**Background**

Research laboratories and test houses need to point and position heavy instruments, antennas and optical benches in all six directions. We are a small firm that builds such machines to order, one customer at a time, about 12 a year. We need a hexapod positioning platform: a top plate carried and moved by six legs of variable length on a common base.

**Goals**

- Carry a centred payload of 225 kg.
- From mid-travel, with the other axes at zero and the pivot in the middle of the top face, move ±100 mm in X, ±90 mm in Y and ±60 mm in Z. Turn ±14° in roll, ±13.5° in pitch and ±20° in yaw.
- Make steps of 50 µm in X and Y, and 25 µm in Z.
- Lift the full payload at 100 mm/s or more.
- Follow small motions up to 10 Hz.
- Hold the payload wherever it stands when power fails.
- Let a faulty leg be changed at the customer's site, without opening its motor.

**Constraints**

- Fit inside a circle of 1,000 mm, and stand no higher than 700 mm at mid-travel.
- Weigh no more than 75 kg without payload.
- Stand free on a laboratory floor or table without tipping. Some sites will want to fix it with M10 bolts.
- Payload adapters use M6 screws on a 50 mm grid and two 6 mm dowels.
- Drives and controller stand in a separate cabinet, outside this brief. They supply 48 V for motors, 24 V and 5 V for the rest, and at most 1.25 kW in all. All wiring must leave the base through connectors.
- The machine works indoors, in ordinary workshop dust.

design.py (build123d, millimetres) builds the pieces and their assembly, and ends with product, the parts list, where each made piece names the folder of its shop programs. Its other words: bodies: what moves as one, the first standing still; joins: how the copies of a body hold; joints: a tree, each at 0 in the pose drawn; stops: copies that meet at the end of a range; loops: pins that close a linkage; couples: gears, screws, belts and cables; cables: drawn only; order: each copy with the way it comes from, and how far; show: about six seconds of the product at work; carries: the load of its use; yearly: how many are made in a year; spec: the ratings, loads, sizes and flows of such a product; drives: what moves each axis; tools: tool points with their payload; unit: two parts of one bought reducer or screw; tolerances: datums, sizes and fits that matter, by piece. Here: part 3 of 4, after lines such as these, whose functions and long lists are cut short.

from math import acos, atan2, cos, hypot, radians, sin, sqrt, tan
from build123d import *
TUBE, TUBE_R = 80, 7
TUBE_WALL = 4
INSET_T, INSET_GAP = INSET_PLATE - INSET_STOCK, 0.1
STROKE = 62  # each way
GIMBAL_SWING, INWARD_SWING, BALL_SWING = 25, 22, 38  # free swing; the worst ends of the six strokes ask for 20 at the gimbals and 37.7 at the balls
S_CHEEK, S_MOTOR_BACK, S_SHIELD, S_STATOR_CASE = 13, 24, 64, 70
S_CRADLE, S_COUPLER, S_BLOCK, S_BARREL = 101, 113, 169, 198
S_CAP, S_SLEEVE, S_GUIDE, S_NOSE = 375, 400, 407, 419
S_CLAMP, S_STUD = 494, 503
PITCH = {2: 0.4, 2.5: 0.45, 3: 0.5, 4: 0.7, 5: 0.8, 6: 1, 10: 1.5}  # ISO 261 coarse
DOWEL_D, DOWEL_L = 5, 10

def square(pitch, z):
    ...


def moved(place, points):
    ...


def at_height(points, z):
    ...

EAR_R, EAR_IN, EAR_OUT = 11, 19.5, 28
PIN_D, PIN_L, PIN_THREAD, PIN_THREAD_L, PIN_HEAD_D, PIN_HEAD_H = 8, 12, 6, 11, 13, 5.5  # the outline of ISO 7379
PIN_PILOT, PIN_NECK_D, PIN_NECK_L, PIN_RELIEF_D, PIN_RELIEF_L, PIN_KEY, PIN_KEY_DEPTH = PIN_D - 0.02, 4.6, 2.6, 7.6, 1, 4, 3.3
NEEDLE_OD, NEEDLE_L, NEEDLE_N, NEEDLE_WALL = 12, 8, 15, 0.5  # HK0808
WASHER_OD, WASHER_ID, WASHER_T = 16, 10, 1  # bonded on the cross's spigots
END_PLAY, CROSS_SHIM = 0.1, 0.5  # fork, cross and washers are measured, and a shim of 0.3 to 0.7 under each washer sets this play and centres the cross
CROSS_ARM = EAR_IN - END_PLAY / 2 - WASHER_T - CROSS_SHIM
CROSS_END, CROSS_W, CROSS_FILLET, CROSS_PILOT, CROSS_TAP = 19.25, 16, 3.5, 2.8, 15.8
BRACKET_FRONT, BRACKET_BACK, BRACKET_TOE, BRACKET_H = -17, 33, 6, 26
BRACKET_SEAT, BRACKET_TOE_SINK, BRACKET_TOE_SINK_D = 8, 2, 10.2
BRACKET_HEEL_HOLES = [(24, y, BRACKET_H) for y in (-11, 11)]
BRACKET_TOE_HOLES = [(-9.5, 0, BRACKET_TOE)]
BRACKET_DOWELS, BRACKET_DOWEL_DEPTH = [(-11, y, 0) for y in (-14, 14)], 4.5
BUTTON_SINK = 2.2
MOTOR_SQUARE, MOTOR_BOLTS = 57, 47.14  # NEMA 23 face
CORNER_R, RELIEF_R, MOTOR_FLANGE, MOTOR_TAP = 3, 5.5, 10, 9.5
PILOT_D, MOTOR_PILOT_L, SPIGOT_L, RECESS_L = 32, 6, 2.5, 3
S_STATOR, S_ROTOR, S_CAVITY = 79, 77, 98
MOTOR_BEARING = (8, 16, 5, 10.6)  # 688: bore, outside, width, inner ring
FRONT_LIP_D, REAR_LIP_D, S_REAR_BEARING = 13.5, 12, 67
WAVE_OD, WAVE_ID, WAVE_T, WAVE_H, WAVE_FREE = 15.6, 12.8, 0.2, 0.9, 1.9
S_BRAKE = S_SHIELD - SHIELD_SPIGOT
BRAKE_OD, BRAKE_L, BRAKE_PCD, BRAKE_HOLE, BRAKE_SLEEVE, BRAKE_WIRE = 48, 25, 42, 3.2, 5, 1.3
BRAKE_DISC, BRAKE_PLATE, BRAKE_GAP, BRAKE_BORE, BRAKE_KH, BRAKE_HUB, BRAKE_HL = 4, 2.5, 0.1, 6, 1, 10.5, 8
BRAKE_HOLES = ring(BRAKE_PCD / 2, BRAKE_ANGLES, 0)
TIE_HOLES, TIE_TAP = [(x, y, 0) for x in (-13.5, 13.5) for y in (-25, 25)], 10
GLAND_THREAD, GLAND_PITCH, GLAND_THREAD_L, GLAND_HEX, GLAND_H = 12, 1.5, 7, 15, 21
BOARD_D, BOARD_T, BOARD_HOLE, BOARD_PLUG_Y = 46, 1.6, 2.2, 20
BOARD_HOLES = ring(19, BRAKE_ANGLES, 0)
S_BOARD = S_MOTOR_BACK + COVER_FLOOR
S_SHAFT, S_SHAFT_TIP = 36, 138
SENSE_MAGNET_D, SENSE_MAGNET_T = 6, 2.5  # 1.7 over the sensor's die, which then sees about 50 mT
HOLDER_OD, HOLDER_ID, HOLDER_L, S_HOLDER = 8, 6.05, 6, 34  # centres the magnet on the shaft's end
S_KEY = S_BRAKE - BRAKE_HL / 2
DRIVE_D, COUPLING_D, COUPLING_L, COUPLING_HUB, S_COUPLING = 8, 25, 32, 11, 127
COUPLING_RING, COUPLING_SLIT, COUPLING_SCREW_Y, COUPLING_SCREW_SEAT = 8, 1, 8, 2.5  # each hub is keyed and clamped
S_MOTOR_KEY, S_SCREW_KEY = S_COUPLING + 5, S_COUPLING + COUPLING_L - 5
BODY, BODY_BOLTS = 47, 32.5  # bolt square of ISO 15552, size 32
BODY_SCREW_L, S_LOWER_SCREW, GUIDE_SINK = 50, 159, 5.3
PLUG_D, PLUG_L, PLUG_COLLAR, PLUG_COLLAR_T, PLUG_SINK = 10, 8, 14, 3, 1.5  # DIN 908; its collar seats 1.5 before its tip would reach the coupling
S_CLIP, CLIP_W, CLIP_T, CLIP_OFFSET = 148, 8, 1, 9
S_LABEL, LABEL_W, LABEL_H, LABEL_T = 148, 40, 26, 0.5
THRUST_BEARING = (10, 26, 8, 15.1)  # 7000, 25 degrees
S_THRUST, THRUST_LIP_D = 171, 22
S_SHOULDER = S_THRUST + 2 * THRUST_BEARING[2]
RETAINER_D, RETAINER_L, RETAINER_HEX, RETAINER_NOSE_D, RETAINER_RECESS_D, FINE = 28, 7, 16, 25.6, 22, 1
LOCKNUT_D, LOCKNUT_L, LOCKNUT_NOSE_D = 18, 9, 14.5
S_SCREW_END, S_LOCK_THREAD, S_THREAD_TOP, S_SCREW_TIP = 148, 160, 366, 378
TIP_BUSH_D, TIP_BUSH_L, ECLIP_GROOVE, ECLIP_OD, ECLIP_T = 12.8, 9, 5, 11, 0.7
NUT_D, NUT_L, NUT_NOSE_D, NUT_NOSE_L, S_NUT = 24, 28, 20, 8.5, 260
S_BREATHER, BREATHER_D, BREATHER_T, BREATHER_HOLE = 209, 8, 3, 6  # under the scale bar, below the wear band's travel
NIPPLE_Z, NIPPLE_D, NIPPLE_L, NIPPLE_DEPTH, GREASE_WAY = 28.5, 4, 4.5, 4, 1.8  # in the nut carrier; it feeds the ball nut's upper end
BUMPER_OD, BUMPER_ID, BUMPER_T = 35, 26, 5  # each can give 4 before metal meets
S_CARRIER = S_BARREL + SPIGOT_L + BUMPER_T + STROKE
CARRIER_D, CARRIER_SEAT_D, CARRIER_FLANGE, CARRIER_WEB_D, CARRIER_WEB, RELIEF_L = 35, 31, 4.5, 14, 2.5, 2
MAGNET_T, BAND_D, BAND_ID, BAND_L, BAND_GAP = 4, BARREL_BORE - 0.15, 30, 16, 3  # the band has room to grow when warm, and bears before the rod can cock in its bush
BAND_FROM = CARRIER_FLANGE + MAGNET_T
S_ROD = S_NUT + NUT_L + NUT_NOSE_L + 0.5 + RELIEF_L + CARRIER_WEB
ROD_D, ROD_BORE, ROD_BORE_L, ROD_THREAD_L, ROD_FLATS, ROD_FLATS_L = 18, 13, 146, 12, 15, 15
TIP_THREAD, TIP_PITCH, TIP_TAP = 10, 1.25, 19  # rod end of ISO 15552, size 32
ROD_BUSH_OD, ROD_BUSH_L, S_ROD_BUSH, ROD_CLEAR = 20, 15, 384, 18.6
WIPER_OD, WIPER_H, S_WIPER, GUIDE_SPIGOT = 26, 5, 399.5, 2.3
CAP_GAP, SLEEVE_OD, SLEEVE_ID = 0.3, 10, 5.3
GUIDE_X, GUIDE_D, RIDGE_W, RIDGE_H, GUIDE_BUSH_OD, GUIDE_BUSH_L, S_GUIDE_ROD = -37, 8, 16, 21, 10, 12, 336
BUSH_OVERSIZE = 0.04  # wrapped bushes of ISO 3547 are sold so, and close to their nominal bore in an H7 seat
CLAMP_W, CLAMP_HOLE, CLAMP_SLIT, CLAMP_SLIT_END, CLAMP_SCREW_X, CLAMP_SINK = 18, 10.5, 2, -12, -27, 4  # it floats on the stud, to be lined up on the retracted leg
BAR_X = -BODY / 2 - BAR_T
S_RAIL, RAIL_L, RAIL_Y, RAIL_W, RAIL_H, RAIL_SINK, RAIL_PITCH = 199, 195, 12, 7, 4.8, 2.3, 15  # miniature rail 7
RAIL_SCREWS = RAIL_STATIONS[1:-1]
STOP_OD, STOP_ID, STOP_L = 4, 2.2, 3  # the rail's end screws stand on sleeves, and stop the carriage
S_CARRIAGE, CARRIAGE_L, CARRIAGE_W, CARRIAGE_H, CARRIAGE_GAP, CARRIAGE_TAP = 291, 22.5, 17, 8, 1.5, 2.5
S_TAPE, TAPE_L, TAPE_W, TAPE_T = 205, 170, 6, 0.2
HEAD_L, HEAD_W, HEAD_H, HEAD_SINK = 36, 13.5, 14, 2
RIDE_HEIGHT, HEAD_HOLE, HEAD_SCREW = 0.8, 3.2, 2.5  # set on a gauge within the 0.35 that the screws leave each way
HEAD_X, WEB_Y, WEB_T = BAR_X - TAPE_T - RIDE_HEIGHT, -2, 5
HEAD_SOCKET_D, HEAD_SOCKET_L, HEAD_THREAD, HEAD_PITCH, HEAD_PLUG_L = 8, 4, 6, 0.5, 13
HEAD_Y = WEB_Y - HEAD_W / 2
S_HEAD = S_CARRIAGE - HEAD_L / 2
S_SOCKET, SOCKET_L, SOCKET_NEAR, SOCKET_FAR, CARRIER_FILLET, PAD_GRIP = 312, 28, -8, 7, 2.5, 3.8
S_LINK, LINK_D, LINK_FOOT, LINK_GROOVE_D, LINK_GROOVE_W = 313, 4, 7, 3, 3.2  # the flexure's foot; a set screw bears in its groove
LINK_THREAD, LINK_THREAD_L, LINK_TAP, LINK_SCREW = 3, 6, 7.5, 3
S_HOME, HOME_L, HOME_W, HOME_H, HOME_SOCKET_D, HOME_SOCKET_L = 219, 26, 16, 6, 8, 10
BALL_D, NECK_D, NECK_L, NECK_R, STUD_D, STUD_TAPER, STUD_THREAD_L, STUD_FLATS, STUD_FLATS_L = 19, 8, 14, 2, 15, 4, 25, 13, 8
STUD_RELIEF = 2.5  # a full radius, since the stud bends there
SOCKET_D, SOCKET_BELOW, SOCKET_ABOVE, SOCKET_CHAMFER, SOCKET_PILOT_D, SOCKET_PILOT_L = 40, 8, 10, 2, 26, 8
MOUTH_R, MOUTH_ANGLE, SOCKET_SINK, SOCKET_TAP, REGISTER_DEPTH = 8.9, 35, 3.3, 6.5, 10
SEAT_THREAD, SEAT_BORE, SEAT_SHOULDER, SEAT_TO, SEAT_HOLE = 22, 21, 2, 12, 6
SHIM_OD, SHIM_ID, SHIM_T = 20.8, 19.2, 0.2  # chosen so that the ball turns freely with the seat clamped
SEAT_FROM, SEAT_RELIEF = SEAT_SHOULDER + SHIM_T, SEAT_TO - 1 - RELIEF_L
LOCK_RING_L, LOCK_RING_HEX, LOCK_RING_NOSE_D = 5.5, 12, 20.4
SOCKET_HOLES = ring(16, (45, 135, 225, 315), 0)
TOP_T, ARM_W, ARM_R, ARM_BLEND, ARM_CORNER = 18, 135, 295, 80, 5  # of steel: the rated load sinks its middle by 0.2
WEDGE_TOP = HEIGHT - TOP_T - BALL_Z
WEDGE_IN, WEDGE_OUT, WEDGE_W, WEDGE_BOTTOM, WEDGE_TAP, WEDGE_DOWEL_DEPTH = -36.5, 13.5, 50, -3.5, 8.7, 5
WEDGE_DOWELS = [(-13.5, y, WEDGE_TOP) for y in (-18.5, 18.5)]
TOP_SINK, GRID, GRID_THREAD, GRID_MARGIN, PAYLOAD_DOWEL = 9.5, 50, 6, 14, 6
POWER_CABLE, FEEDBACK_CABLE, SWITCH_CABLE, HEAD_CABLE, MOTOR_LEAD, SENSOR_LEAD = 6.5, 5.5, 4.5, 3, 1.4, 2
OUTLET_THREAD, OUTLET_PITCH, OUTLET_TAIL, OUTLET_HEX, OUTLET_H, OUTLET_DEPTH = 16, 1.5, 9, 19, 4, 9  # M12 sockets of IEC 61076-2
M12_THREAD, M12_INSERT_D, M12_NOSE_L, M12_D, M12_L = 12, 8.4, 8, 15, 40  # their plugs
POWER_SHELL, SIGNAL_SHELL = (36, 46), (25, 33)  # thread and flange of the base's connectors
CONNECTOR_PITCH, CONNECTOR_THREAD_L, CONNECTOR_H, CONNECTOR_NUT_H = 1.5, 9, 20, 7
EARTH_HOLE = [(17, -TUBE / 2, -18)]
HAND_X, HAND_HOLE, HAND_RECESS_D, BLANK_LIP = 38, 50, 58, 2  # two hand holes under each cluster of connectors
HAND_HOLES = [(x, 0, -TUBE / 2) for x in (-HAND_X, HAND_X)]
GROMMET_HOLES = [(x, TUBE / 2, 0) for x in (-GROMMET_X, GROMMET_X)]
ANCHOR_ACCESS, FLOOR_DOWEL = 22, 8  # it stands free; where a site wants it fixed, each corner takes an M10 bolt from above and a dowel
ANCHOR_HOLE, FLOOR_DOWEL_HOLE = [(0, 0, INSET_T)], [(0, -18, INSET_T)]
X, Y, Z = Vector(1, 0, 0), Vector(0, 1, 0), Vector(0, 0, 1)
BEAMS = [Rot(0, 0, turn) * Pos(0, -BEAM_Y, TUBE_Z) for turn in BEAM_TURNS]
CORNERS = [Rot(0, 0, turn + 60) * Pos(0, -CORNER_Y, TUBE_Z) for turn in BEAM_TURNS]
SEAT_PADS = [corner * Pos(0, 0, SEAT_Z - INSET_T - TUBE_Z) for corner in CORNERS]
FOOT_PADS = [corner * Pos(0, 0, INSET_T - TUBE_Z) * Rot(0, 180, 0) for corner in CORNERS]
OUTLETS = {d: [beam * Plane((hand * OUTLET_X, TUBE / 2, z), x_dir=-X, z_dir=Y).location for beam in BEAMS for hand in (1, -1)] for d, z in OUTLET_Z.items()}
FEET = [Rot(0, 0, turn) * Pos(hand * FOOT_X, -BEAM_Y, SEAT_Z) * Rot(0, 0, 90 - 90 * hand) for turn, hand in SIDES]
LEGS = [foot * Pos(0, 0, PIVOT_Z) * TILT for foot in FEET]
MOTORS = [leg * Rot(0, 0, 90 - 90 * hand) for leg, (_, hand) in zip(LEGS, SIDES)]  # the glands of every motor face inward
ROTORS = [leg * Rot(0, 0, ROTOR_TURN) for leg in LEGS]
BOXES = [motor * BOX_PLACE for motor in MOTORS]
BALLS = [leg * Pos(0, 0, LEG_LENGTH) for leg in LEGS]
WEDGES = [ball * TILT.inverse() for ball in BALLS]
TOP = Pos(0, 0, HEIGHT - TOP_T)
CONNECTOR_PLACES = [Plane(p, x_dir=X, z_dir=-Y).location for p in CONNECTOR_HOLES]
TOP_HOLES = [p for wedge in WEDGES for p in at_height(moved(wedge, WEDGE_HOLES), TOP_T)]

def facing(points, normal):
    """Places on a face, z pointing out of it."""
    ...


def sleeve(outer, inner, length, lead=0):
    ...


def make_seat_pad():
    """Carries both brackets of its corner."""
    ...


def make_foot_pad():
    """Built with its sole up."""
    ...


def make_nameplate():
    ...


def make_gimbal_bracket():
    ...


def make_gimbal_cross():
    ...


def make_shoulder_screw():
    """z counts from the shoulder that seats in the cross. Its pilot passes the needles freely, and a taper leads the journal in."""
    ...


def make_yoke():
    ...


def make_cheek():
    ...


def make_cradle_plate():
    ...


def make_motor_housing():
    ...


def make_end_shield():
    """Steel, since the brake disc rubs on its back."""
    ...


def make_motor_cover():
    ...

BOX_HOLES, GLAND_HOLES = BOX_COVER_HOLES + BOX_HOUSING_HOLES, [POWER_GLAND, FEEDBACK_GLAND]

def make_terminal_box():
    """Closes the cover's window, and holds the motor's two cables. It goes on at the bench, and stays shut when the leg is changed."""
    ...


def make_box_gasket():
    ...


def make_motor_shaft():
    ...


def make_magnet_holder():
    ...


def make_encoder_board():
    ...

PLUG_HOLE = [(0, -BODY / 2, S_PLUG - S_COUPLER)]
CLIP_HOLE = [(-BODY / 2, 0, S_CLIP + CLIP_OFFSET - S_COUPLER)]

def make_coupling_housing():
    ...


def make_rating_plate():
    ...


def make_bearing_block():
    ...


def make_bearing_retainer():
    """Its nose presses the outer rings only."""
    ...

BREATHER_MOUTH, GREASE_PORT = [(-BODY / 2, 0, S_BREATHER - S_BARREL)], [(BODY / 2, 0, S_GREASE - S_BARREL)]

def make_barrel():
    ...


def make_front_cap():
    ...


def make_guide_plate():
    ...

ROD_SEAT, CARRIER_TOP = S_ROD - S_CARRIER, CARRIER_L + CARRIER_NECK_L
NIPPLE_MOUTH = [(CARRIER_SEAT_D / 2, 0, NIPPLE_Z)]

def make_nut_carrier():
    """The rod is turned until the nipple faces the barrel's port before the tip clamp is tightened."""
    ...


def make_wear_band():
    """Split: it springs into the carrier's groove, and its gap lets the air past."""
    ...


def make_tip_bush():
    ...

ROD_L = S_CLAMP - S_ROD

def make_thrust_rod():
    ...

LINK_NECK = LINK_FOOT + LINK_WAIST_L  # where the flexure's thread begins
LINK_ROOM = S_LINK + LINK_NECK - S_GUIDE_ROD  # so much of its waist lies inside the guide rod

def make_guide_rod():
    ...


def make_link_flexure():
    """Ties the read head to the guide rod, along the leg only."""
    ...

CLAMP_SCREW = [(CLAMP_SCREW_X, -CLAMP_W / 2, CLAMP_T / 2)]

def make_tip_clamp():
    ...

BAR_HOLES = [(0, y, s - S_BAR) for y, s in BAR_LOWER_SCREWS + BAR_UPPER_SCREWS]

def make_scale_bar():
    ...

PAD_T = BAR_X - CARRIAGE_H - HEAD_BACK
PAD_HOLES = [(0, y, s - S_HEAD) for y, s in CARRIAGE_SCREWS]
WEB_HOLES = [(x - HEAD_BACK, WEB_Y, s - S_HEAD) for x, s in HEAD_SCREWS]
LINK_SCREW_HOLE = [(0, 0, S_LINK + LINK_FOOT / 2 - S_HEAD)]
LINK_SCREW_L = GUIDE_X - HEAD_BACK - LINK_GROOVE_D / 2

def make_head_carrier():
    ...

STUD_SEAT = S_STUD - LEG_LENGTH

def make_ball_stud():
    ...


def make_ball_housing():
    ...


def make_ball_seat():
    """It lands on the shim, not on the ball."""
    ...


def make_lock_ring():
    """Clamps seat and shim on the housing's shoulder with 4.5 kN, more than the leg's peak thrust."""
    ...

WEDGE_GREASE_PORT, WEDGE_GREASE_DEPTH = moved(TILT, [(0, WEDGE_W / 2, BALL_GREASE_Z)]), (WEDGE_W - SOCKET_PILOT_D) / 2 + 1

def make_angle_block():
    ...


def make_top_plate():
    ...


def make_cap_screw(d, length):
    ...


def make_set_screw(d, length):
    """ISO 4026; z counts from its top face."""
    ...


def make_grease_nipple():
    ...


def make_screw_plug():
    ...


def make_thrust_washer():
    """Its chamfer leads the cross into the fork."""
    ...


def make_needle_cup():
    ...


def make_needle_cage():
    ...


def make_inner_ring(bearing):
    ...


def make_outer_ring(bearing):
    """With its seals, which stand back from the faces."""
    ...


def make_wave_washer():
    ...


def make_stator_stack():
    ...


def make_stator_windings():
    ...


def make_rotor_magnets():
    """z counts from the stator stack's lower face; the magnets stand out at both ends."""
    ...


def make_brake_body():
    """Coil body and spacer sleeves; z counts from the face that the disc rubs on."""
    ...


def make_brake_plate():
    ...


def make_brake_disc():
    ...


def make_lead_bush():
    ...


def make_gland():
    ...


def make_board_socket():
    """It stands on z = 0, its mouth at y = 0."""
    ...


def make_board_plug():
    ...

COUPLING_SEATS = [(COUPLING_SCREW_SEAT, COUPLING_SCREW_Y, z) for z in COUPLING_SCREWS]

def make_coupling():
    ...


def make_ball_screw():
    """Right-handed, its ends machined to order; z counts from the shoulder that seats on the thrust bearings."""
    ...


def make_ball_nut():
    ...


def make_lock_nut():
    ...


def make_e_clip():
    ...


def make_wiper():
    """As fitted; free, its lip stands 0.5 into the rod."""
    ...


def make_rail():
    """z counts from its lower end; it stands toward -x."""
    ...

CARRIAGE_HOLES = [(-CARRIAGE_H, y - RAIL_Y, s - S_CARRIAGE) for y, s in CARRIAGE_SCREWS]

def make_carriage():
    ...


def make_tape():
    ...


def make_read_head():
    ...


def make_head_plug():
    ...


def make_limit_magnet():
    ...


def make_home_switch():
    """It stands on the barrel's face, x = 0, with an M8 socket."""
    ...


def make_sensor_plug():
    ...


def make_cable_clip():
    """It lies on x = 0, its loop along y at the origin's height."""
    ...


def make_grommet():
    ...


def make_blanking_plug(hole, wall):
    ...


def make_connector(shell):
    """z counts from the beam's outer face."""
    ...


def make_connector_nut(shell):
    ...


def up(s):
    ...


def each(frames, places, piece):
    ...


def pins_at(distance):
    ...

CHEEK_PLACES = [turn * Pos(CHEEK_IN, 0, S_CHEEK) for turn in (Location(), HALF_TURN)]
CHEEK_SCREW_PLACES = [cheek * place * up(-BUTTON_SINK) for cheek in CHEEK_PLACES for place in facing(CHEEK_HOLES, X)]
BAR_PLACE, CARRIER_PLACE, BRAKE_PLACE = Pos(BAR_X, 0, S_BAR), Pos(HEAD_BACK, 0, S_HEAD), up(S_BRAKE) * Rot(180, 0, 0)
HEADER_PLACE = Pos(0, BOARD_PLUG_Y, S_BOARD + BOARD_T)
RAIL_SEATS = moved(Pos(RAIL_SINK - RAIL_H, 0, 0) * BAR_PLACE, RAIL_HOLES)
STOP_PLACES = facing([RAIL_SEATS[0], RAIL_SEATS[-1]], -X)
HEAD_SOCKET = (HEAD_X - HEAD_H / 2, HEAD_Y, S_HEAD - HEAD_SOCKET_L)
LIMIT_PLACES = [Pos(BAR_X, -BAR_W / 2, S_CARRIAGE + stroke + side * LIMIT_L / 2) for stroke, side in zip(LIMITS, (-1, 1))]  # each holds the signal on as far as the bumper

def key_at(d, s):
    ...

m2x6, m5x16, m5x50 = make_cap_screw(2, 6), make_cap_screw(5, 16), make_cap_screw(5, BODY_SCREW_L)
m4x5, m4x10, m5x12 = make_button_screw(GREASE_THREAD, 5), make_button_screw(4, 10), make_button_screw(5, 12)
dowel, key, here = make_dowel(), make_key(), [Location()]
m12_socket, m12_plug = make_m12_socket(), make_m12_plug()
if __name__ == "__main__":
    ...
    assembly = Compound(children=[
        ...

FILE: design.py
        *each(SEAT_PADS, here, make_seat_pad()),  # Seat pad
        *each(FOOT_PADS, here, make_foot_pad()),  # Foot pad
        *each(CORNERS, [Plane.XZ.offset(TUBE / 2).location], make_nameplate()),  # Nameplate
        *each(BEAMS[1:], [Plane(p, x_dir=X * p[0], z_dir=Y).location for p in GROMMET_HOLES], make_grommet()),  # Grommet
        *each(BEAMS[1:], CONNECTOR_PLACES[:1], make_connector(POWER_SHELL)),  # Power connector
        *each(BEAMS[1:], CONNECTOR_PLACES[1:], make_connector(SIGNAL_SHELL)),  # Signal connector
        *each(BEAMS[1:], CONNECTOR_PLACES[:1], make_connector_nut(POWER_SHELL)),  # Power connector nut
        *each(BEAMS[1:], CONNECTOR_PLACES[1:], make_connector_nut(SIGNAL_SHELL)),  # Connector nut
        *each(OUTLETS[POWER_CABLE], here, m12_socket),  # Motor socket
        *each(OUTLETS[POWER_CABLE], [up(OUTLET_H)], m12_plug),  # Motor plug
        *each(OUTLETS[FEEDBACK_CABLE], here, m12_socket),  # Feedback socket
        *each(OUTLETS[FEEDBACK_CABLE], [up(OUTLET_H)], m12_plug),  # Feedback plug
        *each(BEAMS[1:], facing(EARTH_HOLE, -Y), m5x12),  # Earth screw
        *each(BEAMS[1:], facing(moved(up(BLANK_LIP), HAND_HOLES), -Z), make_blanking_plug(HAND_HOLE, TUBE_WALL - BLANK_LIP)),  # Hand hole plug
        *each(SEAT_PADS, facing(ANCHOR_HOLE, Z), make_blanking_plug(ANCHOR_ACCESS, INSET_T)),  # Anchor hole plug
        *each(FEET, here, make_gimbal_bracket()),  # Gimbal bracket
        *each(FEET, facing(at_height(BRACKET_DOWELS, BRACKET_DOWEL_DEPTH - DOWEL_L), Z), dowel),  # Bracket dowel
        *each(FEET, facing(at_height(BRACKET_HEEL_HOLES, BRACKET_SEAT), Z), m5x16),  # Heel screw
        *each(FEET, facing(at_height(BRACKET_TOE_HOLES, BRACKET_TOE - BRACKET_TOE_SINK), Z), m5x12),  # Toe screw
        *each(LEGS, here, make_gimbal_cross()),  # Gimbal cross
        *each(LEGS, pins_at(EAR_OUT - NEEDLE_L / 2), make_needle_cup()),  # Needle bearing cup
        *each(LEGS, pins_at(EAR_OUT - NEEDLE_L / 2), make_needle_cage()),  # Needle bearing cage
        *each(LEGS, pins_at(CROSS_ARM), sleeve(WASHER_OD, WASHER_ID, CROSS_SHIM)),  # Gimbal shim
        *each(LEGS, pins_at(CROSS_ARM + CROSS_SHIM), make_thrust_washer()),  # Thrust washer
        *each(LEGS, pins_at(CROSS_END - CROSS_PILOT), make_shoulder_screw()),  # Shoulder screw
        *each(LEGS, here, make_yoke()),  # Yoke
        *each(LEGS, CHEEK_PLACES, make_cheek()),  # Cheek
        *each(LEGS, CHEEK_SCREW_PLACES, m4x10),  # Cheek screw
        *each(LEGS, [up(S_CRADLE)], make_cradle_plate()),  # Cradle plate
        *each(MOTORS, [up(S_STATOR_CASE)], make_motor_housing()),  # Motor housing
        *each(MOTORS, [up(S_STATOR)], make_stator_stack()),  # Motor stator
        *each(MOTORS, [up(S_STATOR)], make_stator_windings()),  # Motor windings
        *each(LEGS, [up(S_STATOR)], make_rotor_magnets()),  # Motor rotor
        *each(ROTORS, [up(S_SHAFT)], make_motor_shaft()),  # Motor shaft
        *each(LEGS, [up(S_CRADLE), up(S_REAR_BEARING)], make_inner_ring(MOTOR_BEARING)),  # Motor bearing inner ring
        *each(LEGS, [up(S_CRADLE), up(S_REAR_BEARING)], make_outer_ring(MOTOR_BEARING)),  # Motor bearing outer ring
        *each(MOTORS, [up(S_REAR_BEARING - WAVE_H)], make_wave_washer()),  # Wave washer
        *each(MOTORS, [up(S_SHIELD)], make_end_shield()),  # End shield
        *each(MOTORS, [up(S_BRAKE)], make_lead_bush()),  # Lead bush
        *each(MOTORS, [BRAKE_PLACE], make_brake_body()),  # Brake body
        *each(MOTORS, [BRAKE_PLACE], make_brake_plate()),  # Brake plate
        *each(ROTORS, [BRAKE_PLACE], make_brake_disc()),  # Brake disc
        *each(ROTORS, [key_at(BRAKE_BORE, S_KEY)], key),  # Brake key
        *each(MOTORS, facing(at_height(BRAKE_HOLES, S_BRAKE - BRAKE_L), -Z), make_cap_screw(3, 30)),  # Brake screw
        *each(LEGS, [up(S_HOLDER)], make_magnet_holder()),  # Magnet holder
        *each(LEGS, [up(S_SHAFT - SENSE_MAGNET_T)], sleeve(SENSE_MAGNET_D, 0, SENSE_MAGNET_T, 0.2)),  # Encoder magnet
        *each(MOTORS, [up(S_BOARD)], make_encoder_board()),  # Encoder board
        *each(MOTORS, [HEADER_PLACE], make_board_socket()),  # Board socket
        *each(MOTORS, [HEADER_PLACE], make_board_plug()),  # Board plug

        *each(MOTORS, facing(at_height(BOARD_HOLES, S_BOARD + BOARD_T), Z), m2x6),  # Board screw
        *each(MOTORS, [up(S_MOTOR_BACK)], make_motor_cover()),  # Motor cover
        *each(BOXES, here, make_box_gasket()),  # Box gasket
        *each(BOXES, here, make_terminal_box()),  # Terminal box
        *each(BOXES, facing(BOX_HOLES, Z), make_cap_screw(2.5, 20)),  # Box screw
        *each(BOXES, facing(GLAND_HOLES, Z), make_gland()),  # Cable gland
        *each(MOTORS, facing(at_height(TIE_HOLES, S_MOTOR_BACK), -Z), make_cap_screw(3, 55)),  # Motor tie screw
        *each(LEGS, facing(square(MOTOR_BOLTS, S_CRADLE - MOTOR_FLANGE), -Z), make_cap_screw(5, 30)),  # Motor screw
        *each(ROTORS, [up(S_COUPLING)], make_coupling()),  # Coupling
        *each(ROTORS, [key_at(DRIVE_D, S_MOTOR_KEY), key_at(DRIVE_D, S_SCREW_KEY)], key),  # Coupling key
        *each(ROTORS, facing(moved(up(S_COUPLING), COUPLING_SEATS), X), make_cap_screw(3, 10)),  # Coupling screw
        *each(LEGS, [up(S_COUPLER)], make_coupling_housing()),  # Coupling housing
        *each(LEGS, facing(moved(Pos(0, PLUG_SINK, S_COUPLER), PLUG_HOLE), -Y), make_screw_plug()),  # Access plug
        *each(LEGS, [Plane((BODY / 2, 0, S_LABEL), x_dir=Y, z_dir=X).location], make_rating_plate()),  # Rating plate
        *each(LEGS, [Pos(-BODY / 2, 0, S_CLIP)], make_cable_clip()),  # Cable clip
        *each(LEGS, facing(moved(Pos(-2 * CLIP_T, 0, S_COUPLER), CLIP_HOLE), -X), m4x10),  # Clip screw
        *each(LEGS, facing(square(BODY_BOLTS, S_LOWER_SCREW), -Z), m5x50),  # Lower body screw
        *each(LEGS, [up(S_BLOCK)], make_bearing_block()),  # Bearing block
        *each(LEGS, [up(S_THRUST), up(S_THRUST + THRUST_BEARING[2])], make_inner_ring(THRUST_BEARING)),  # Thrust bearing inner ring
        *each(LEGS, [up(S_THRUST), up(S_THRUST + THRUST_BEARING[2])], make_outer_ring(THRUST_BEARING)),  # Thrust bearing outer ring
        *each(LEGS, [up(S_SHOULDER)], make_bearing_retainer()),  # Bearing retainer
        *each(LEGS, [up(S_THRUST - LOCKNUT_L)], make_lock_nut()),  # Lock nut
        *each(ROTORS, [up(S_SHOULDER)], make_ball_screw()),  # Ball screw
        *each(LEGS, [up(S_NUT)], make_ball_nut()),  # Ball nut
        *each(LEGS, [up(S_THREAD_TOP)], make_tip_bush()),  # Tip bush
        *each(LEGS, [up(S_THREAD_TOP + TIP_BUSH_L + 0.1)], make_e_clip()),  # Tip clip
        *each(LEGS, [up(S_CARRIER)], make_nut_carrier()),  # Nut carrier
        *each(LEGS, facing(moved(Pos(-NIPPLE_DEPTH, 0, S_CARRIER), NIPPLE_MOUTH), X), make_grease_nipple()),  # Grease nipple
        *each(LEGS, [up(S_CARRIER + CARRIER_FLANGE)], sleeve(CARRIER_D, CARRIER_SEAT_D + 0.2, MAGNET_T)),  # Carrier magnet
        *each(LEGS, [up(S_CARRIER + BAND_FROM)], make_wear_band()),  # Wear band
        *each(LEGS, [up(S_BARREL + SPIGOT_L), up(S_CAP - SPIGOT_L - BUMPER_T)], sleeve(BUMPER_OD, BUMPER_ID, BUMPER_T)),  # Bumper
        *each(LEGS, [up(S_ROD)], make_thrust_rod()),  # Thrust rod
        *each(LEGS, [up(S_BARREL)], make_barrel()),  # Barrel
        *each(LEGS, facing(moved(up(S_BARREL), BREATHER_MOUTH), X), sleeve(BREATHER_D, 0, BREATHER_T)),  # Breather
        *each(LEGS, facing(moved(up(S_BARREL), GREASE_PORT), X), m4x5),  # Barrel grease plug
        *each(LEGS, [Pos(BODY / 2, 0, S_HOME)], make_home_switch()),  # Home switch
        *each(LEGS, facing([(BODY / 2 + HOME_H + HOME_SOCKET_L, 0, S_HOME)], X), make_sensor_plug()),  # Switch plug
        *each(LEGS, [up(S_CAP)], make_front_cap()),  # Front cap
        *each(LEGS, [up(S_ROD_BUSH)], sleeve(ROD_BUSH_OD + BUSH_OVERSIZE, ROD_D, ROD_BUSH_L, 0.3)),  # Rod bush
        *each(LEGS, [up(S_WIPER)], make_wiper()),  # Rod wiper
        *each(LEGS, facing(square(BODY_BOLTS, S_SLEEVE), Z), sleeve(SLEEVE_OD, SLEEVE_ID, S_GUIDE - S_SLEEVE)),  # Spacer sleeve
        *each(LEGS, [up(S_GUIDE)], make_guide_plate()),  # Guide plate
        *each(LEGS, facing(square(BODY_BOLTS, S_NOSE - GUIDE_SINK), Z), m5x50),  # Upper body screw
        *each(LEGS, [Pos(GUIDE_X, 0, S_GUIDE + RIDGE_H - GUIDE_BUSH_L)], sleeve(GUIDE_BUSH_OD + BUSH_OVERSIZE, GUIDE_D, GUIDE_BUSH_L, 0.3)),  # Guide bush
        *each(LEGS, [Pos(GUIDE_X, 0, S_GUIDE_ROD)], make_guide_rod()),  # Guide rod
        *each(LEGS, [up(S_CLAMP)], make_tip_clamp()),  # Tip clamp
        *each(LEGS, facing(moved(Pos(0, CLAMP_SINK, S_CLAMP), CLAMP_SCREW), -Y), make_cap_screw(3, 12)),  # Pinch screw
        *each(LEGS, [BAR_PLACE], make_scale_bar()),  # Scale bar
        *each(LEGS, facing(moved(Pos(BUTTON_SINK, 0, 0) * BAR_PLACE, BAR_HOLES), -X), m4x10),  # Bar screw
        *each(LEGS, [Pos(BAR_X, HEAD_Y, S_TAPE)], make_tape()),  # Scale tape
        *each(LEGS, LIMIT_PLACES, make_limit_magnet()),  # Limit magnet
        *each(LEGS, [Pos(BAR_X, RAIL_Y, S_RAIL)], make_rail()),  # Miniature rail
        *each(LEGS, facing(RAIL_SEATS[1:-1], -X), m2x6),  # Rail screw
        *each(LEGS, STOP_PLACES, sleeve(STOP_OD, STOP_ID, STOP_L)),  # Rail stop sleeve
        *each(LEGS, [place * up(STOP_L) for place in STOP_PLACES], make_cap_screw(2, 10)),  # Rail stop screw
        *each(LEGS, [Pos(BAR_X, RAIL_Y, S_CARRIAGE)], make_carriage()),  # Rail carriage
        *each(LEGS, [CARRIER_PLACE], make_head_carrier()),  # Head carrier
        *each(LEGS, facing(moved(Pos(PAD_T - PAD_GRIP, 0, 0) * CARRIER_PLACE, PAD_HOLES), -X), m2x6),  # Carriage screw
        *each(LEGS, [Pos(GUIDE_X, 0, S_LINK)], make_link_flexure()),  # Link flexure
        *each(LEGS, facing(moved(CARRIER_PLACE, LINK_SCREW_HOLE), -X), make_set_screw(LINK_SCREW, LINK_SCREW_L)),  # Link screw
        *each(LEGS, [Pos(HEAD_X, HEAD_Y, S_HEAD)], make_read_head()),  # Encoder read head
        *each(LEGS, facing(moved(Pos(0, HEAD_SINK - HEAD_W, 0) * CARRIER_PLACE, WEB_HOLES), -Y), make_cap_screw(HEAD_SCREW, 16)),  # Head screw
        *each(LEGS, facing([HEAD_SOCKET], -Z), make_head_plug()),  # Head plug
        *each(BALLS, here, make_ball_stud()),  # Ball stud
        *each(BALLS, here, make_ball_housing()),  # Ball housing
        *each(BALLS, [up(SEAT_SHOULDER)], sleeve(SHIM_OD, SHIM_ID, SHIM_T)),  # Seat shim
        *each(BALLS, here, make_ball_seat()),  # Ball seat
        *each(BALLS, [up(SEAT_TO)], make_lock_ring()),  # Lock ring
        *each(BALLS, facing(at_height(SOCKET_HOLES, SOCKET_SINK - SOCKET_BELOW), -Z), make_cap_screw(3, 20)),  # Housing screw
        *each(WEDGES, here, make_angle_block()),  # Angle block
        *each(WEDGES, facing(moved(Pos(0, -BUTTON_SINK, 0), WEDGE_GREASE_PORT), Y), m4x5),  # Ball grease plug
        *each(WEDGES, facing(at_height(WEDGE_DOWELS, WEDGE_TOP - WEDGE_DOWEL_DEPTH), Z), dowel),  # Block dowel
        TOP * make_top_plate(),  # Top plate-1
        *each([TOP], facing(at_height(TOP_HOLES, TOP_T - TOP_SINK), Z), m5x16),  # Top screw
    ])


# ---------------------------------------------------------------- parts list
def point(frame, *p):
    return list((frame * Pos(*p)).position)


def way(frame, direction):
    return list((frame * Pos(direction)).position - frame.position)


def thread(male, d, pitch, start, end):
    return {"male": male, "d": d, "pitch": pitch, "from": list(start), "to": list(end)}


def made(name, material, finish, *threads):
    return {name: {"folder": name.lower().replace(" ", "_"), "material": material, "finish": finish, **({"threads": list(threads)} if threads else {})}}


def unit(name, sold_as, material, finish, grams, *threads):
    return {name: {"bought": sold_as, "material": material, "finish": finish, "grams": grams, **({"threads": list(threads)} if threads else {})}}


ALU, STRONG_ALU, STAINLESS, TUBE_STEEL = "aluminium 6061-T6", "aluminium 7075-T6", "stainless steel 303", "mild steel S235"
BLACK, FRAME_BLACK, BRIGHT = "black anodised", "black paint", "stainless steel"
MOTOR_KIT = "frameless torque motor 50 x 14, bore 26, 0.42 N m"
BRAKE_UNIT = "spring-applied brake 0.6 N m, 24 V, bore 6, 48 x 25"
SCREW_UNIT = "ball screw and nut 12 x 2, preloaded, cylindrical nut of six turns with M20 x 1 nose, thread 175 long, 5.2 kN"
RAIL_UNIT = "profile rail and carriage miniature 7, standard, 195 long, 0.98 kN"
NEEDLE_UNIT = "drawn cup needle bearing HK0808, 8 x 12 x 8"
THRUST_UNIT = "angular contact ball bearing 7000, 10 x 26 x 8, 25 degrees, matched pair, sealed"
HEADER_UNIT = "wire-to-board socket and plug JST GH, 10 way, side entry, keyed and latched, 1 A"
KEY_UNIT = "parallel key DIN6885 A 2 x 2 x 8, steel C45"
POWER_ENTRY, SIGNAL_ENTRY = (thread(True, d, CONNECTOR_PITCH, (0, 0, CONNECTOR_THREAD_L), (0, 0, -3)) for d, _ in (POWER_SHELL, SIGNAL_SHELL))
POWER_NUT, SIGNAL_NUT = (thread(False, d, CONNECTOR_PITCH, (0, 0, 0), (0, 0, CONNECTOR_NUT_H)) for d, _ in (POWER_SHELL, SIGNAL_SHELL))
OUTLET_THREADS = thread(True, OUTLET_THREAD, OUTLET_PITCH, (0, 0, 0), (0, 0, -OUTLET_TAIL)), thread(False, M12_THREAD, FINE, (0, 0, OUTLET_H), (0, 0, OUTLET_H - OUTLET_DEPTH))
M12_NOSE = thread(True, M12_THREAD, FINE, (0, 0, 0), (0, 0, -M12_NOSE_L))
STANDARD = {"Heel screw": "ISO4762 M5x16", "Top screw": "ISO4762 M5x16", "Toe screw": "ISO7380 M5x12", "Motor screw": "ISO4762 M5x30", "Lower body screw": "ISO4762 M5x50",
            "Upper body screw": "ISO4762 M5x50", "Cheek screw": "ISO7380 M4x10", "Bar screw": "ISO7380 M4x10", "Clip screw": "ISO7380 M4x10", "Brake screw": "ISO4762 M3x30",
            "Motor tie screw": "ISO4762 M3x55", "Pinch screw": "ISO4762 M3x12", "Head screw": "ISO4762 M2.5x16", "Housing screw": "ISO4762 M3x20", "Board screw": "ISO4762 M2x6",
            "Rail screw": "ISO4762 M2x6", "Carriage screw": "ISO4762 M2x6", "Coupling screw": "ISO4762 M3x10", "Box screw": "ISO4762 M2.5x20", "Earth screw": "ISO7380 M5x12",
            "Barrel grease plug": "ISO7380 M4x5", "Ball grease plug": "ISO7380 M4x5", "Rail stop screw": "ISO4762 M2x10", "Link screw": "ISO4026 M3x6",
            "Bracket dowel": "ISO2338 5x10", "Block dowel": "ISO2338 5x10", "Tip clip": "DIN6799 5", "Motor bearing inner ring": "BEARING 688", "Motor bearing outer ring": "BEARING 688"}
LOCKED = ("Cheek screw", "Bar screw", "Clip screw", "Toe screw", "Board screw", "Brake screw", "Rail screw", "Carriage screw", "Pinch screw", "Coupling screw", "Head screw",
          "Rail stop screw", "Link screw")
BLACK_SCREWS = ("Cheek screw", "Heel screw", "Toe screw", "Top screw", "Motor tie screw", "Clip screw", "Box screw", "Barrel grease plug", "Ball grease plug")

PIECES = {
    **made("Front beam", TUBE_STEEL, FRAME_BLACK), **made("Rear beam", TUBE_STEEL, FRAME_BLACK), **made("Corner tube", TUBE_STEEL, FRAME_BLACK),
    **made("Seat pad", TUBE_STEEL, FRAME_BLACK), **made("Foot pad", TUBE_STEEL, FRAME_BLACK),
    **made("Nameplate", "brass C260", "brass"), **made("Rating plate", "aluminium 5052-H32", "aluminium"),
    **made("Gimbal bracket", STRONG_ALU, BLACK), **made("Gimbal cross", "alloy steel 42CrMo4", "blackened steel"), **made("Yoke", STRONG_ALU, BLACK),
    **made("Shoulder screw", "case-hardening steel 16MnCr5", "nickel", thread(True, PIN_THREAD, PITCH[PIN_THREAD], (0, 0, -PIN_NECK_L), (0, 0, -PIN_THREAD_L))),
    **made("Cheek", ALU, BLACK), **made("Cradle plate", ALU, BLACK), **made("Motor housing", ALU, BLACK), **made("End shield", "steel C45", "blackened steel"),
    **made("Motor cover", ALU, BLACK), **made("Motor shaft", STAINLESS, BRIGHT), **made("Encoder board", "FR4", "green"),
    **made("Magnet holder", "brass C360", "brass"), **made("Box gasket", "rubber NBR", "black rubber"),
    **made("Terminal box", ALU, BLACK), **made("Coupling housing", ALU, BLACK),
    **made("Bearing block", ALU, BLACK, thread(False, RETAINER_D, FINE, (0, 0, S_BARREL + SPIGOT_L - S_BLOCK), (0, 0, S_SHOULDER - S_BLOCK))),
    **made("Bearing retainer", "steel C45", "blackened steel", thread(True, RETAINER_D, FINE, (0, 0, 0.8), (0, 0, RETAINER_L))),
    **made("Barrel", "aluminium 6063-T6", "aluminium"), **made("Front cap", ALU, BLACK), **made("Guide plate", ALU, BLACK),
    **made("Nut carrier", STRONG_ALU, "aluminium", thread(False, ROD_D, FINE, (0, 0, CARRIER_TOP), (0, 0, ROD_SEAT + RELIEF_L))),
    **made("Wear band", "acetal (POM)", "white plastic"), **made("Tip bush", "acetal (POM)", "white plastic"),
    **made("Thrust rod", STAINLESS, "polished stainless steel", thread(True, ROD_D, FINE, (0, 0, 0), (0, 0, ROD_THREAD_L)),
           thread(False, TIP_THREAD, TIP_PITCH, (0, 0, ROD_L), (0, 0, ROD_L - TIP_TAP))),
    **made("Guide rod", "stainless steel 420", "polished stainless steel", thread(False, LINK_THREAD, PITCH[LINK_THREAD], (0, 0, LINK_ROOM), (0, 0, LINK_ROOM + LINK_TAP))),
    **made("Link flexure", "alloy steel 42CrMo4", "blackened steel", thread(True, LINK_THREAD, PITCH[LINK_THREAD], (0, 0, LINK_NECK), (0, 0, LINK_NECK + LINK_THREAD_L))),
    **made("Tip clamp", STRONG_ALU, BLACK), **made("Scale bar", ALU, BLACK), **made("Head carrier", ALU, BLACK),
    **made("Ball stud", "stainless steel 420", BRIGHT, thread(True, TIP_THREAD, TIP_PITCH, (0, 0, STUD_SEAT - STUD_THREAD_L), (0, 0, STUD_SEAT - STUD_RELIEF))),
    **made("Ball housing", STAINLESS, BRIGHT, thread(False, SEAT_THREAD, FINE, (0, 0, SOCKET_ABOVE + SOCKET_PILOT_L), (0, 0, SEAT_RELIEF + RELIEF_L))),
    **made("Ball seat", "phosphor bronze", "bronze"),
    **made("Lock ring", STAINLESS, BRIGHT, thread(True, SEAT_THREAD, FINE, (0, 0, 0), (0, 0, LOCK_RING_L))),
    **made("Angle block", ALU, BLACK), **made("Top plate", TUBE_STEEL, FRAME_BLACK),
    **{name: {"bought": standard + " with thread lock" * (name in LOCKED), "finish": "blackened steel" if name in BLACK_SCREWS else BRIGHT} for name, standard in STANDARD.items()},
    **unit("Grommet", "split rubber grommet 25 for a 4 mm wall, four holes that grip their cables", "rubber EPDM", "black rubber", 6),
    **unit("Hand hole plug", "rubber blanking plug 50 for a 2 mm wall", "rubber EPDM", "black rubber", 8),
    **unit("Anchor hole plug", "rubber blanking plug 22 for a 9 mm wall", "rubber EPDM", "black rubber", 3),
    **unit("Power connector", "circular jam-nut panel connector, shell 24, keyed, 12 male power pins of 2.5 mm, 250 V 30 A, and 6 pins of size 16, M36 x 1.5 with a flat", "brass", "dark grey paint", 120, POWER_ENTRY),
    **unit("Signal connector", "circular jam-nut panel connector, shell 16, keyed, 26 female crimp contacts of size 20, 150 V 5 A, M25 x 1.5 with a flat", "brass", "dark grey paint", 55, SIGNAL_ENTRY),
    **unit("Power connector nut", "flanged jam nut M36 x 1.5", "brass", "dark grey paint", 24, POWER_NUT),
    **unit("Connector nut", "flanged jam nut M25 x 1.5", "brass", "dark grey paint", 13, SIGNAL_NUT),
    **unit("Needle bearing cup", NEEDLE_UNIT, "case-hardened sheet steel", "bright steel", 1.5),
    **unit("Needle bearing cage", NEEDLE_UNIT, "bearing steel 100Cr6", "bright steel", 1.2),
    **unit("Thrust washer", "thrust washer 10 x 16 x 1, bronze and PTFE", "phosphor bronze", "bronze", 1),
    **unit("Gimbal shim", "shim ring 10 x 16 x 0.5, steel, DIN 988, chosen at assembly", "steel strip, cold rolled", "steel", 0.48),
    **unit("Motor stator", MOTOR_KIT, "laminated silicon steel", "steel", 69), **unit("Motor windings", MOTOR_KIT, "copper, potted", "copper", 43),
    **unit("Motor rotor", MOTOR_KIT, "steel ring with neodymium magnets", "nickel", 49),
    **unit("Wave washer", f"wave spring washer {WAVE_OD} x {WAVE_ID} x {WAVE_T}, free height {WAVE_FREE}, 20 N", "spring steel", "blackened steel", 0.1),
    **unit("Lead bush", "insulating sleeve, silicone rubber, 7 x 0.5, cut 8 long", "silicone", "white rubber", 0.1),
    **unit("Brake body", BRAKE_UNIT, TUBE_STEEL, "zinc steel", 163), **unit("Brake plate", BRAKE_UNIT, TUBE_STEEL, "grey steel", 32),
    **unit("Brake disc", BRAKE_UNIT, "steel hub, aluminium disc with linings", "black linings", 14),
    **unit("Brake key", KEY_UNIT, "steel C45", "bright steel", 0.24), **unit("Coupling key", KEY_UNIT, "steel C45", "bright steel", 0.24),
    **unit("Encoder magnet", "disc magnet 6 x 2.5, magnetised across, neodymium N35H", "neodymium magnet", "nickel", 0.5),
    **unit("Board socket", HEADER_UNIT, "PA9T with tinned brass contacts", "white plastic", 0.3), **unit("Board plug", HEADER_UNIT, "PBT", "white plastic", 0.2),
    **unit("Motor socket", "circular panel socket M12 L, 5 female contacts, screened, 63 V 16 A, front mount M16 x 1.5 with thread lock", "brass", "black chrome", 16, *OUTLET_THREADS),
    **unit("Feedback socket", "circular panel socket M12 A, 12 female contacts, screened, 30 V 1.5 A, front mount M16 x 1.5 with thread lock", "brass", "black chrome", 16, *OUTLET_THREADS),
    **unit("Motor plug", "moulded cable plug M12 L, 5 pins, screened, keyed, 63 V 16 A", "TPU with a brass coupling screw", "black plastic", 16, M12_NOSE),
    **unit("Feedback plug", "moulded cable plug M12 A, 12 pins, screened, keyed, 30 V 1.5 A", "TPU with a brass coupling screw", "black plastic", 16, M12_NOSE),
    **unit("Access plug", "screw plug DIN908 M10x1, steel, hexagon socket 5", TUBE_STEEL, "blackened steel", 7.3, thread(True, PLUG_D, FINE, (0, 0, -1.5 * FINE), (0, 0, -PLUG_L))),
    **unit("Cable gland", "nylon cable gland M12 x 1.5 with sealing ring, for cable of 3.5 to 7", "PA6", "black plastic", 4, thread(True, GLAND_THREAD, GLAND_PITCH, (0, 0, 0), (0, 0, -GLAND_THREAD_L))),
    **unit("Coupling", "bellows coupling 25 x 32, clamp hubs, bores 8 and 8 with keyways, 2 N m", "aluminium hubs, stainless bellows", "aluminium", 30,
           *[thread(False, 3, PITCH[3], (-COUPLING_SLIT / 2, y, z), (-9, y, z)) for _, y, z in COUPLING_SEATS]),
    **unit("Cable clip", "nylon P-clip for 3 mm cable, M4", "PA6", "black plastic", 0.5),
    **unit("Thrust bearing inner ring", THRUST_UNIT, "bearing steel", "bright steel", 6), **unit("Thrust bearing outer ring", THRUST_UNIT, "bearing steel", "bright steel", 13),
    **unit("Lock nut", "bearing lock nut M10 x 1, self-locking", "steel C45", "blackened steel", 10, thread(False, THRUST_BEARING[0], FINE, (0, 0, 0), (0, 0, LOCKNUT_L))),
    **unit("Ball screw", SCREW_UNIT, "bearing steel", "bright steel", 168, thread(True, THRUST_BEARING[0], FINE, (0, 0, S_LOCK_THREAD - S_SHOULDER), (0, 0, S_THRUST + 2 - S_SHOULDER))),
    **unit("Ball nut", SCREW_UNIT, "bearing steel", "grey steel", 80, thread(True, NUT_NOSE_D, FINE, (0, 0, NUT_L + 1.5), (0, 0, NUT_L + NUT_NOSE_L))),
    **unit("Carrier magnet", "ring magnet 35 x 31.2 x 4, bonded neodymium", "neodymium magnet", "nickel", 5),
    **unit("Bumper", "buffer ring 35 x 26 x 5, polyurethane", "polyurethane 90 shore a", "yellow rubber", 2.6),
    **unit("Grease nipple", "drive-in grease nipple 4 x 4.5, funnel type, brass", "brass", "brass", 0.35),
    **unit("Breather", "sintered bronze filter disc 8 x 3, 40 micron", "sintered bronze", "bronze", 0.8),
    **unit("Home switch", "magnetic cylinder home switch, Hall effect, 24 V, M8 socket, quarter-turn slot clamp", "zinc", "aluminium", 14, thread(False, HOME_SOCKET_D, FINE, (HOME_H + HOME_SOCKET_L, 0, 0), (HOME_H + 3, 0, 0))),
    **unit("Switch plug", "moulded cable plug M8, keyed, 4 pins", "TPU", "#e0cc30 plastic", 4, thread(True, HOME_SOCKET_D, FINE, (0, 0, 0), (0, 0, -6))),
    **unit("Rod bush", "wrapped composite bush 18 x 20 x 15", "mild steel strip with sintered bronze and PTFE lining", "tin-plated steel", 6.7),
    **unit("Guide bush", "wrapped composite bush 8 x 10 x 12", "mild steel strip with sintered bronze and PTFE lining", "tin-plated steel", 2.5),
    **unit("Rod wiper", "rod wiper 18 x 26 x 5, polyurethane", "polyurethane 93 shore a", "black rubber", 1.3),
    **unit("Spacer sleeve", "spacer sleeve 10 x 5.3 x 7, stainless", STAINLESS, BRIGHT, 3),
    **unit("Scale tape", "encoder scale tape 6 x 170, 20 micron pitch, gold plated, self-adhesive", "spring steel", "gold", 1.6),
    **unit("Encoder read head", "optical linear encoder read head 36 x 13.5 x 14, 1 micron, ride height 0.8, with limit sensor and socket, RS-422, 5 V 0.12 A", "aluminium", "aluminium", 11,
           thread(False, HEAD_THREAD, HEAD_PITCH, (-HEAD_H / 2, 0, -HEAD_SOCKET_L), (-HEAD_H / 2, 0, 0))),
    **unit("Head plug", "miniature circular cable plug M6 x 0.5, keyed, 8 pins", "brass", "nickel", 3, thread(True, HEAD_THREAD, HEAD_PITCH, (0, 0, 0), (0, 0, 1 - HEAD_SOCKET_L))),
    **unit("Limit magnet", "block magnet 10 x 3 x 2, neodymium", "neodymium magnet", "nickel", 0.45),
    **unit("Seat shim", "shim ring 19.2 x 20.8 x 0.2, stainless, sorted in steps of 0.01", "stainless spring steel 301", BRIGHT, 0.08),
    **unit("Rail stop sleeve", "spacer sleeve 4 x 2.2 x 3, stainless", STAINLESS, BRIGHT, 0.2),
    **unit("Miniature rail", RAIL_UNIT, "bearing steel", "ground steel", 43),
    **unit("Rail carriage", RAIL_UNIT, "bearing steel", "ground steel", 10, *[thread(False, 2, PITCH[2], p, (p[0] + CARRIAGE_TAP + 0.5, *p[1:])) for p in CARRIAGE_HOLES]),
}

# ---------------------------------------------------------------- links, joints and order of assembly
PER_LEG = {"Bracket dowel": 2, "Heel screw": 2, "Needle bearing cup": 4, "Needle bearing cage": 4, "Gimbal shim": 4, "Thrust washer": 4, "Shoulder screw": 4, "Cheek": 2, "Cheek screw": 10,
           "Motor bearing inner ring": 2, "Motor bearing outer ring": 2, "Brake screw": 3, "Board screw": 3, "Cable gland": 2, "Motor tie screw": 4, "Motor screw": 4,
           "Box screw": 4, "Coupling key": 2, "Coupling screw": 2, "Limit magnet": 2, "Lower body screw": 4, "Upper body screw": 4, "Thrust bearing inner ring": 2, "Thrust bearing outer ring": 2, "Bumper": 2, "Spacer sleeve": 4,
           "Bar screw": 4, "Rail screw": len(RAIL_SCREWS), "Rail stop sleeve": 2, "Rail stop screw": 2, "Carriage screw": 4, "Head screw": 2, "Housing screw": 4, "Block dowel": 2, "Top screw": 4}
NUMBERS = range(1, len(LEGS) + 1)


def of(n, *names):
    """The copies in leg n; (name, k) is its k-th copy there, from 0."""
    copies = []
    for name in names:
        name, *which = (name,) if isinstance(name, str) else name
        count = PER_LEG.get(name, 1)
        copies += [f"{name}-{(n - 1) * count + k + 1}" for k in which or range(count)]
    return copies


def leg_bodies(n):
    return {f"cross {n}": of(n, "Gimbal cross", "Shoulder screw", "Gimbal shim", "Thrust washer", "Needle bearing cage"),
            f"cylinder {n}": of(n, "Barrel", "Yoke", ("Needle bearing cup", 2, 3), "Cheek", "Cheek screw", "Cradle plate", "Motor housing", "Motor stator", "Motor windings",
                                "Motor bearing outer ring", "Wave washer", "End shield", "Lead bush", "Brake body", "Brake plate", "Brake screw", "Encoder board", "Board screw", "Motor cover", "Cable gland",
                                "Terminal box", "Box gasket", "Box screw", "Board socket", "Board plug", "Barrel grease plug", "Limit magnet", "Rail stop sleeve", "Rail stop screw",
                                "Motor tie screw", "Motor screw", "Coupling housing", "Access plug", "Rating plate", "Cable clip", "Clip screw", "Lower body screw", "Bearing block",
                                "Thrust bearing outer ring", "Bearing retainer", "Bumper", "Breather", "Home switch", "Switch plug", "Front cap", "Rod bush", "Rod wiper",
                                "Spacer sleeve", "Guide plate", "Upper body screw", "Guide bush", "Scale bar", "Bar screw", "Scale tape", "Miniature rail", "Rail screw"),
            f"rotor {n}": of(n, "Motor shaft", "Motor rotor", "Motor bearing inner ring", "Brake disc", "Brake key", "Magnet holder", "Encoder magnet", "Coupling", "Coupling key", "Coupling screw",
                             "Ball screw", "Thrust bearing inner ring", "Lock nut", "Tip bush", "Tip clip"),
            f"rod {n}": of(n, "Thrust rod", "Ball nut", "Nut carrier", "Carrier magnet", "Wear band", "Tip clamp", "Pinch screw", "Guide rod", "Head carrier", "Rail carriage",
                           "Carriage screw", "Link flexure", "Link screw", "Grease nipple", "Encoder read head", "Head screw", "Head plug", "Ball stud")}


def leg_joins(n):
    # Made threads take thread lock: retainer 15 N m, ball nut and rod in the carrier 20 N m, ball stud 20 N m, lock ring 20 N m, shoulder screws 9 N m,
    # and the link flexure, which is run into the guide rod by hand.
    pressed = [("Gimbal bracket", ("Needle bearing cup", 0)), ("Gimbal bracket", ("Needle bearing cup", 1)), ("Yoke", ("Needle bearing cup", 2)), ("Yoke", ("Needle bearing cup", 3)),
               ("Motor shaft", ("Motor bearing inner ring", 0)), ("Motor shaft", ("Motor bearing inner ring", 1)), ("Motor shaft", "Brake key"),
               ("Motor shaft", ("Coupling key", 0)), ("Ball screw", ("Coupling key", 1)), ("Gimbal bracket", ("Bracket dowel", 0)), ("Gimbal bracket", ("Bracket dowel", 1)),
               ("Nut carrier", "Grease nipple"), ("Front cap", "Rod bush"), ("Guide plate", "Guide bush"), ("Angle block", ("Block dowel", 0)), ("Angle block", ("Block dowel", 1))]
    bonded = [("Motor housing", "Motor stator"), ("Motor housing", ("Motor bearing outer ring", 0)), ("End shield", ("Motor bearing outer ring", 1)), ("End shield", "Lead bush"),
              ("Motor shaft", "Magnet holder"), ("Magnet holder", "Encoder magnet"),
              *[("Gimbal cross", ("Thrust washer", k)) for k in range(4)], *[("Scale bar", ("Limit magnet", k)) for k in range(2)],
              ("Motor shaft", "Motor rotor"), ("Motor shaft", "Brake disc"), ("Nut carrier", "Carrier magnet"),  # of the brake, only the keyed hub is bonded
              ("Bearing block", ("Bumper", 0)), ("Front cap", ("Bumper", 1)), ("Barrel", "Breather"), ("Scale bar", "Scale tape"), ("Coupling housing", "Rating plate")]
    clamped = [("Tip clamp", "Guide rod"), ("Barrel", "Home switch"), ("Coupling", "Motor shaft"), ("Coupling", "Ball screw")]
    kinds = {"press": pressed, "glue": bonded, "clamp": clamped, "snap": [("Nut carrier", "Wear band")], "solder": [("Encoder board", "Board socket")]}
    return [[*of(n, *pair), how] for how, pairs in kinds.items() for pair in pairs]


def leg_joints(n):
    # Gimbals and balls have no stops: whatever the six strokes are, they stay inside their free swing.
    leg = LEGS[n - 1]
    return [{"name": f"lean {n}", "type": "hinge", "on": "base", "moves": f"cross {n}", "at": point(leg, 0, 0, 0), "axis": way(leg, Y), "range": [-INWARD_SWING, GIMBAL_SWING]},
            {"name": f"sway {n}", "type": "hinge", "on": f"cross {n}", "moves": f"cylinder {n}", "at": point(leg, 0, 0, 0), "axis": way(leg, X), "range": [-GIMBAL_SWING, GIMBAL_SWING]},
            {"name": f"stroke {n}", "type": "slide", "on": f"cylinder {n}", "moves": f"rod {n}", "at": point(leg, 0, 0, S_ROD_BUSH), "axis": way(leg, Z), "range": [-STROKE, STROKE]},
            {"name": f"screw {n}", "type": "hinge", "on": f"cylinder {n}", "moves": f"rotor {n}", "at": point(leg, 0, 0, S_SHOULDER), "axis": way(leg, Z)}]


COVERED_SCREWS = [k for k, s in enumerate(RAIL_SCREWS) if abs(s - S_CARRIAGE) < CARRIAGE_L / 2 + 3]  # the carriage is slid off these
OPEN_SCREWS = [k for k in range(len(RAIL_SCREWS)) if k not in COVERED_SCREWS]
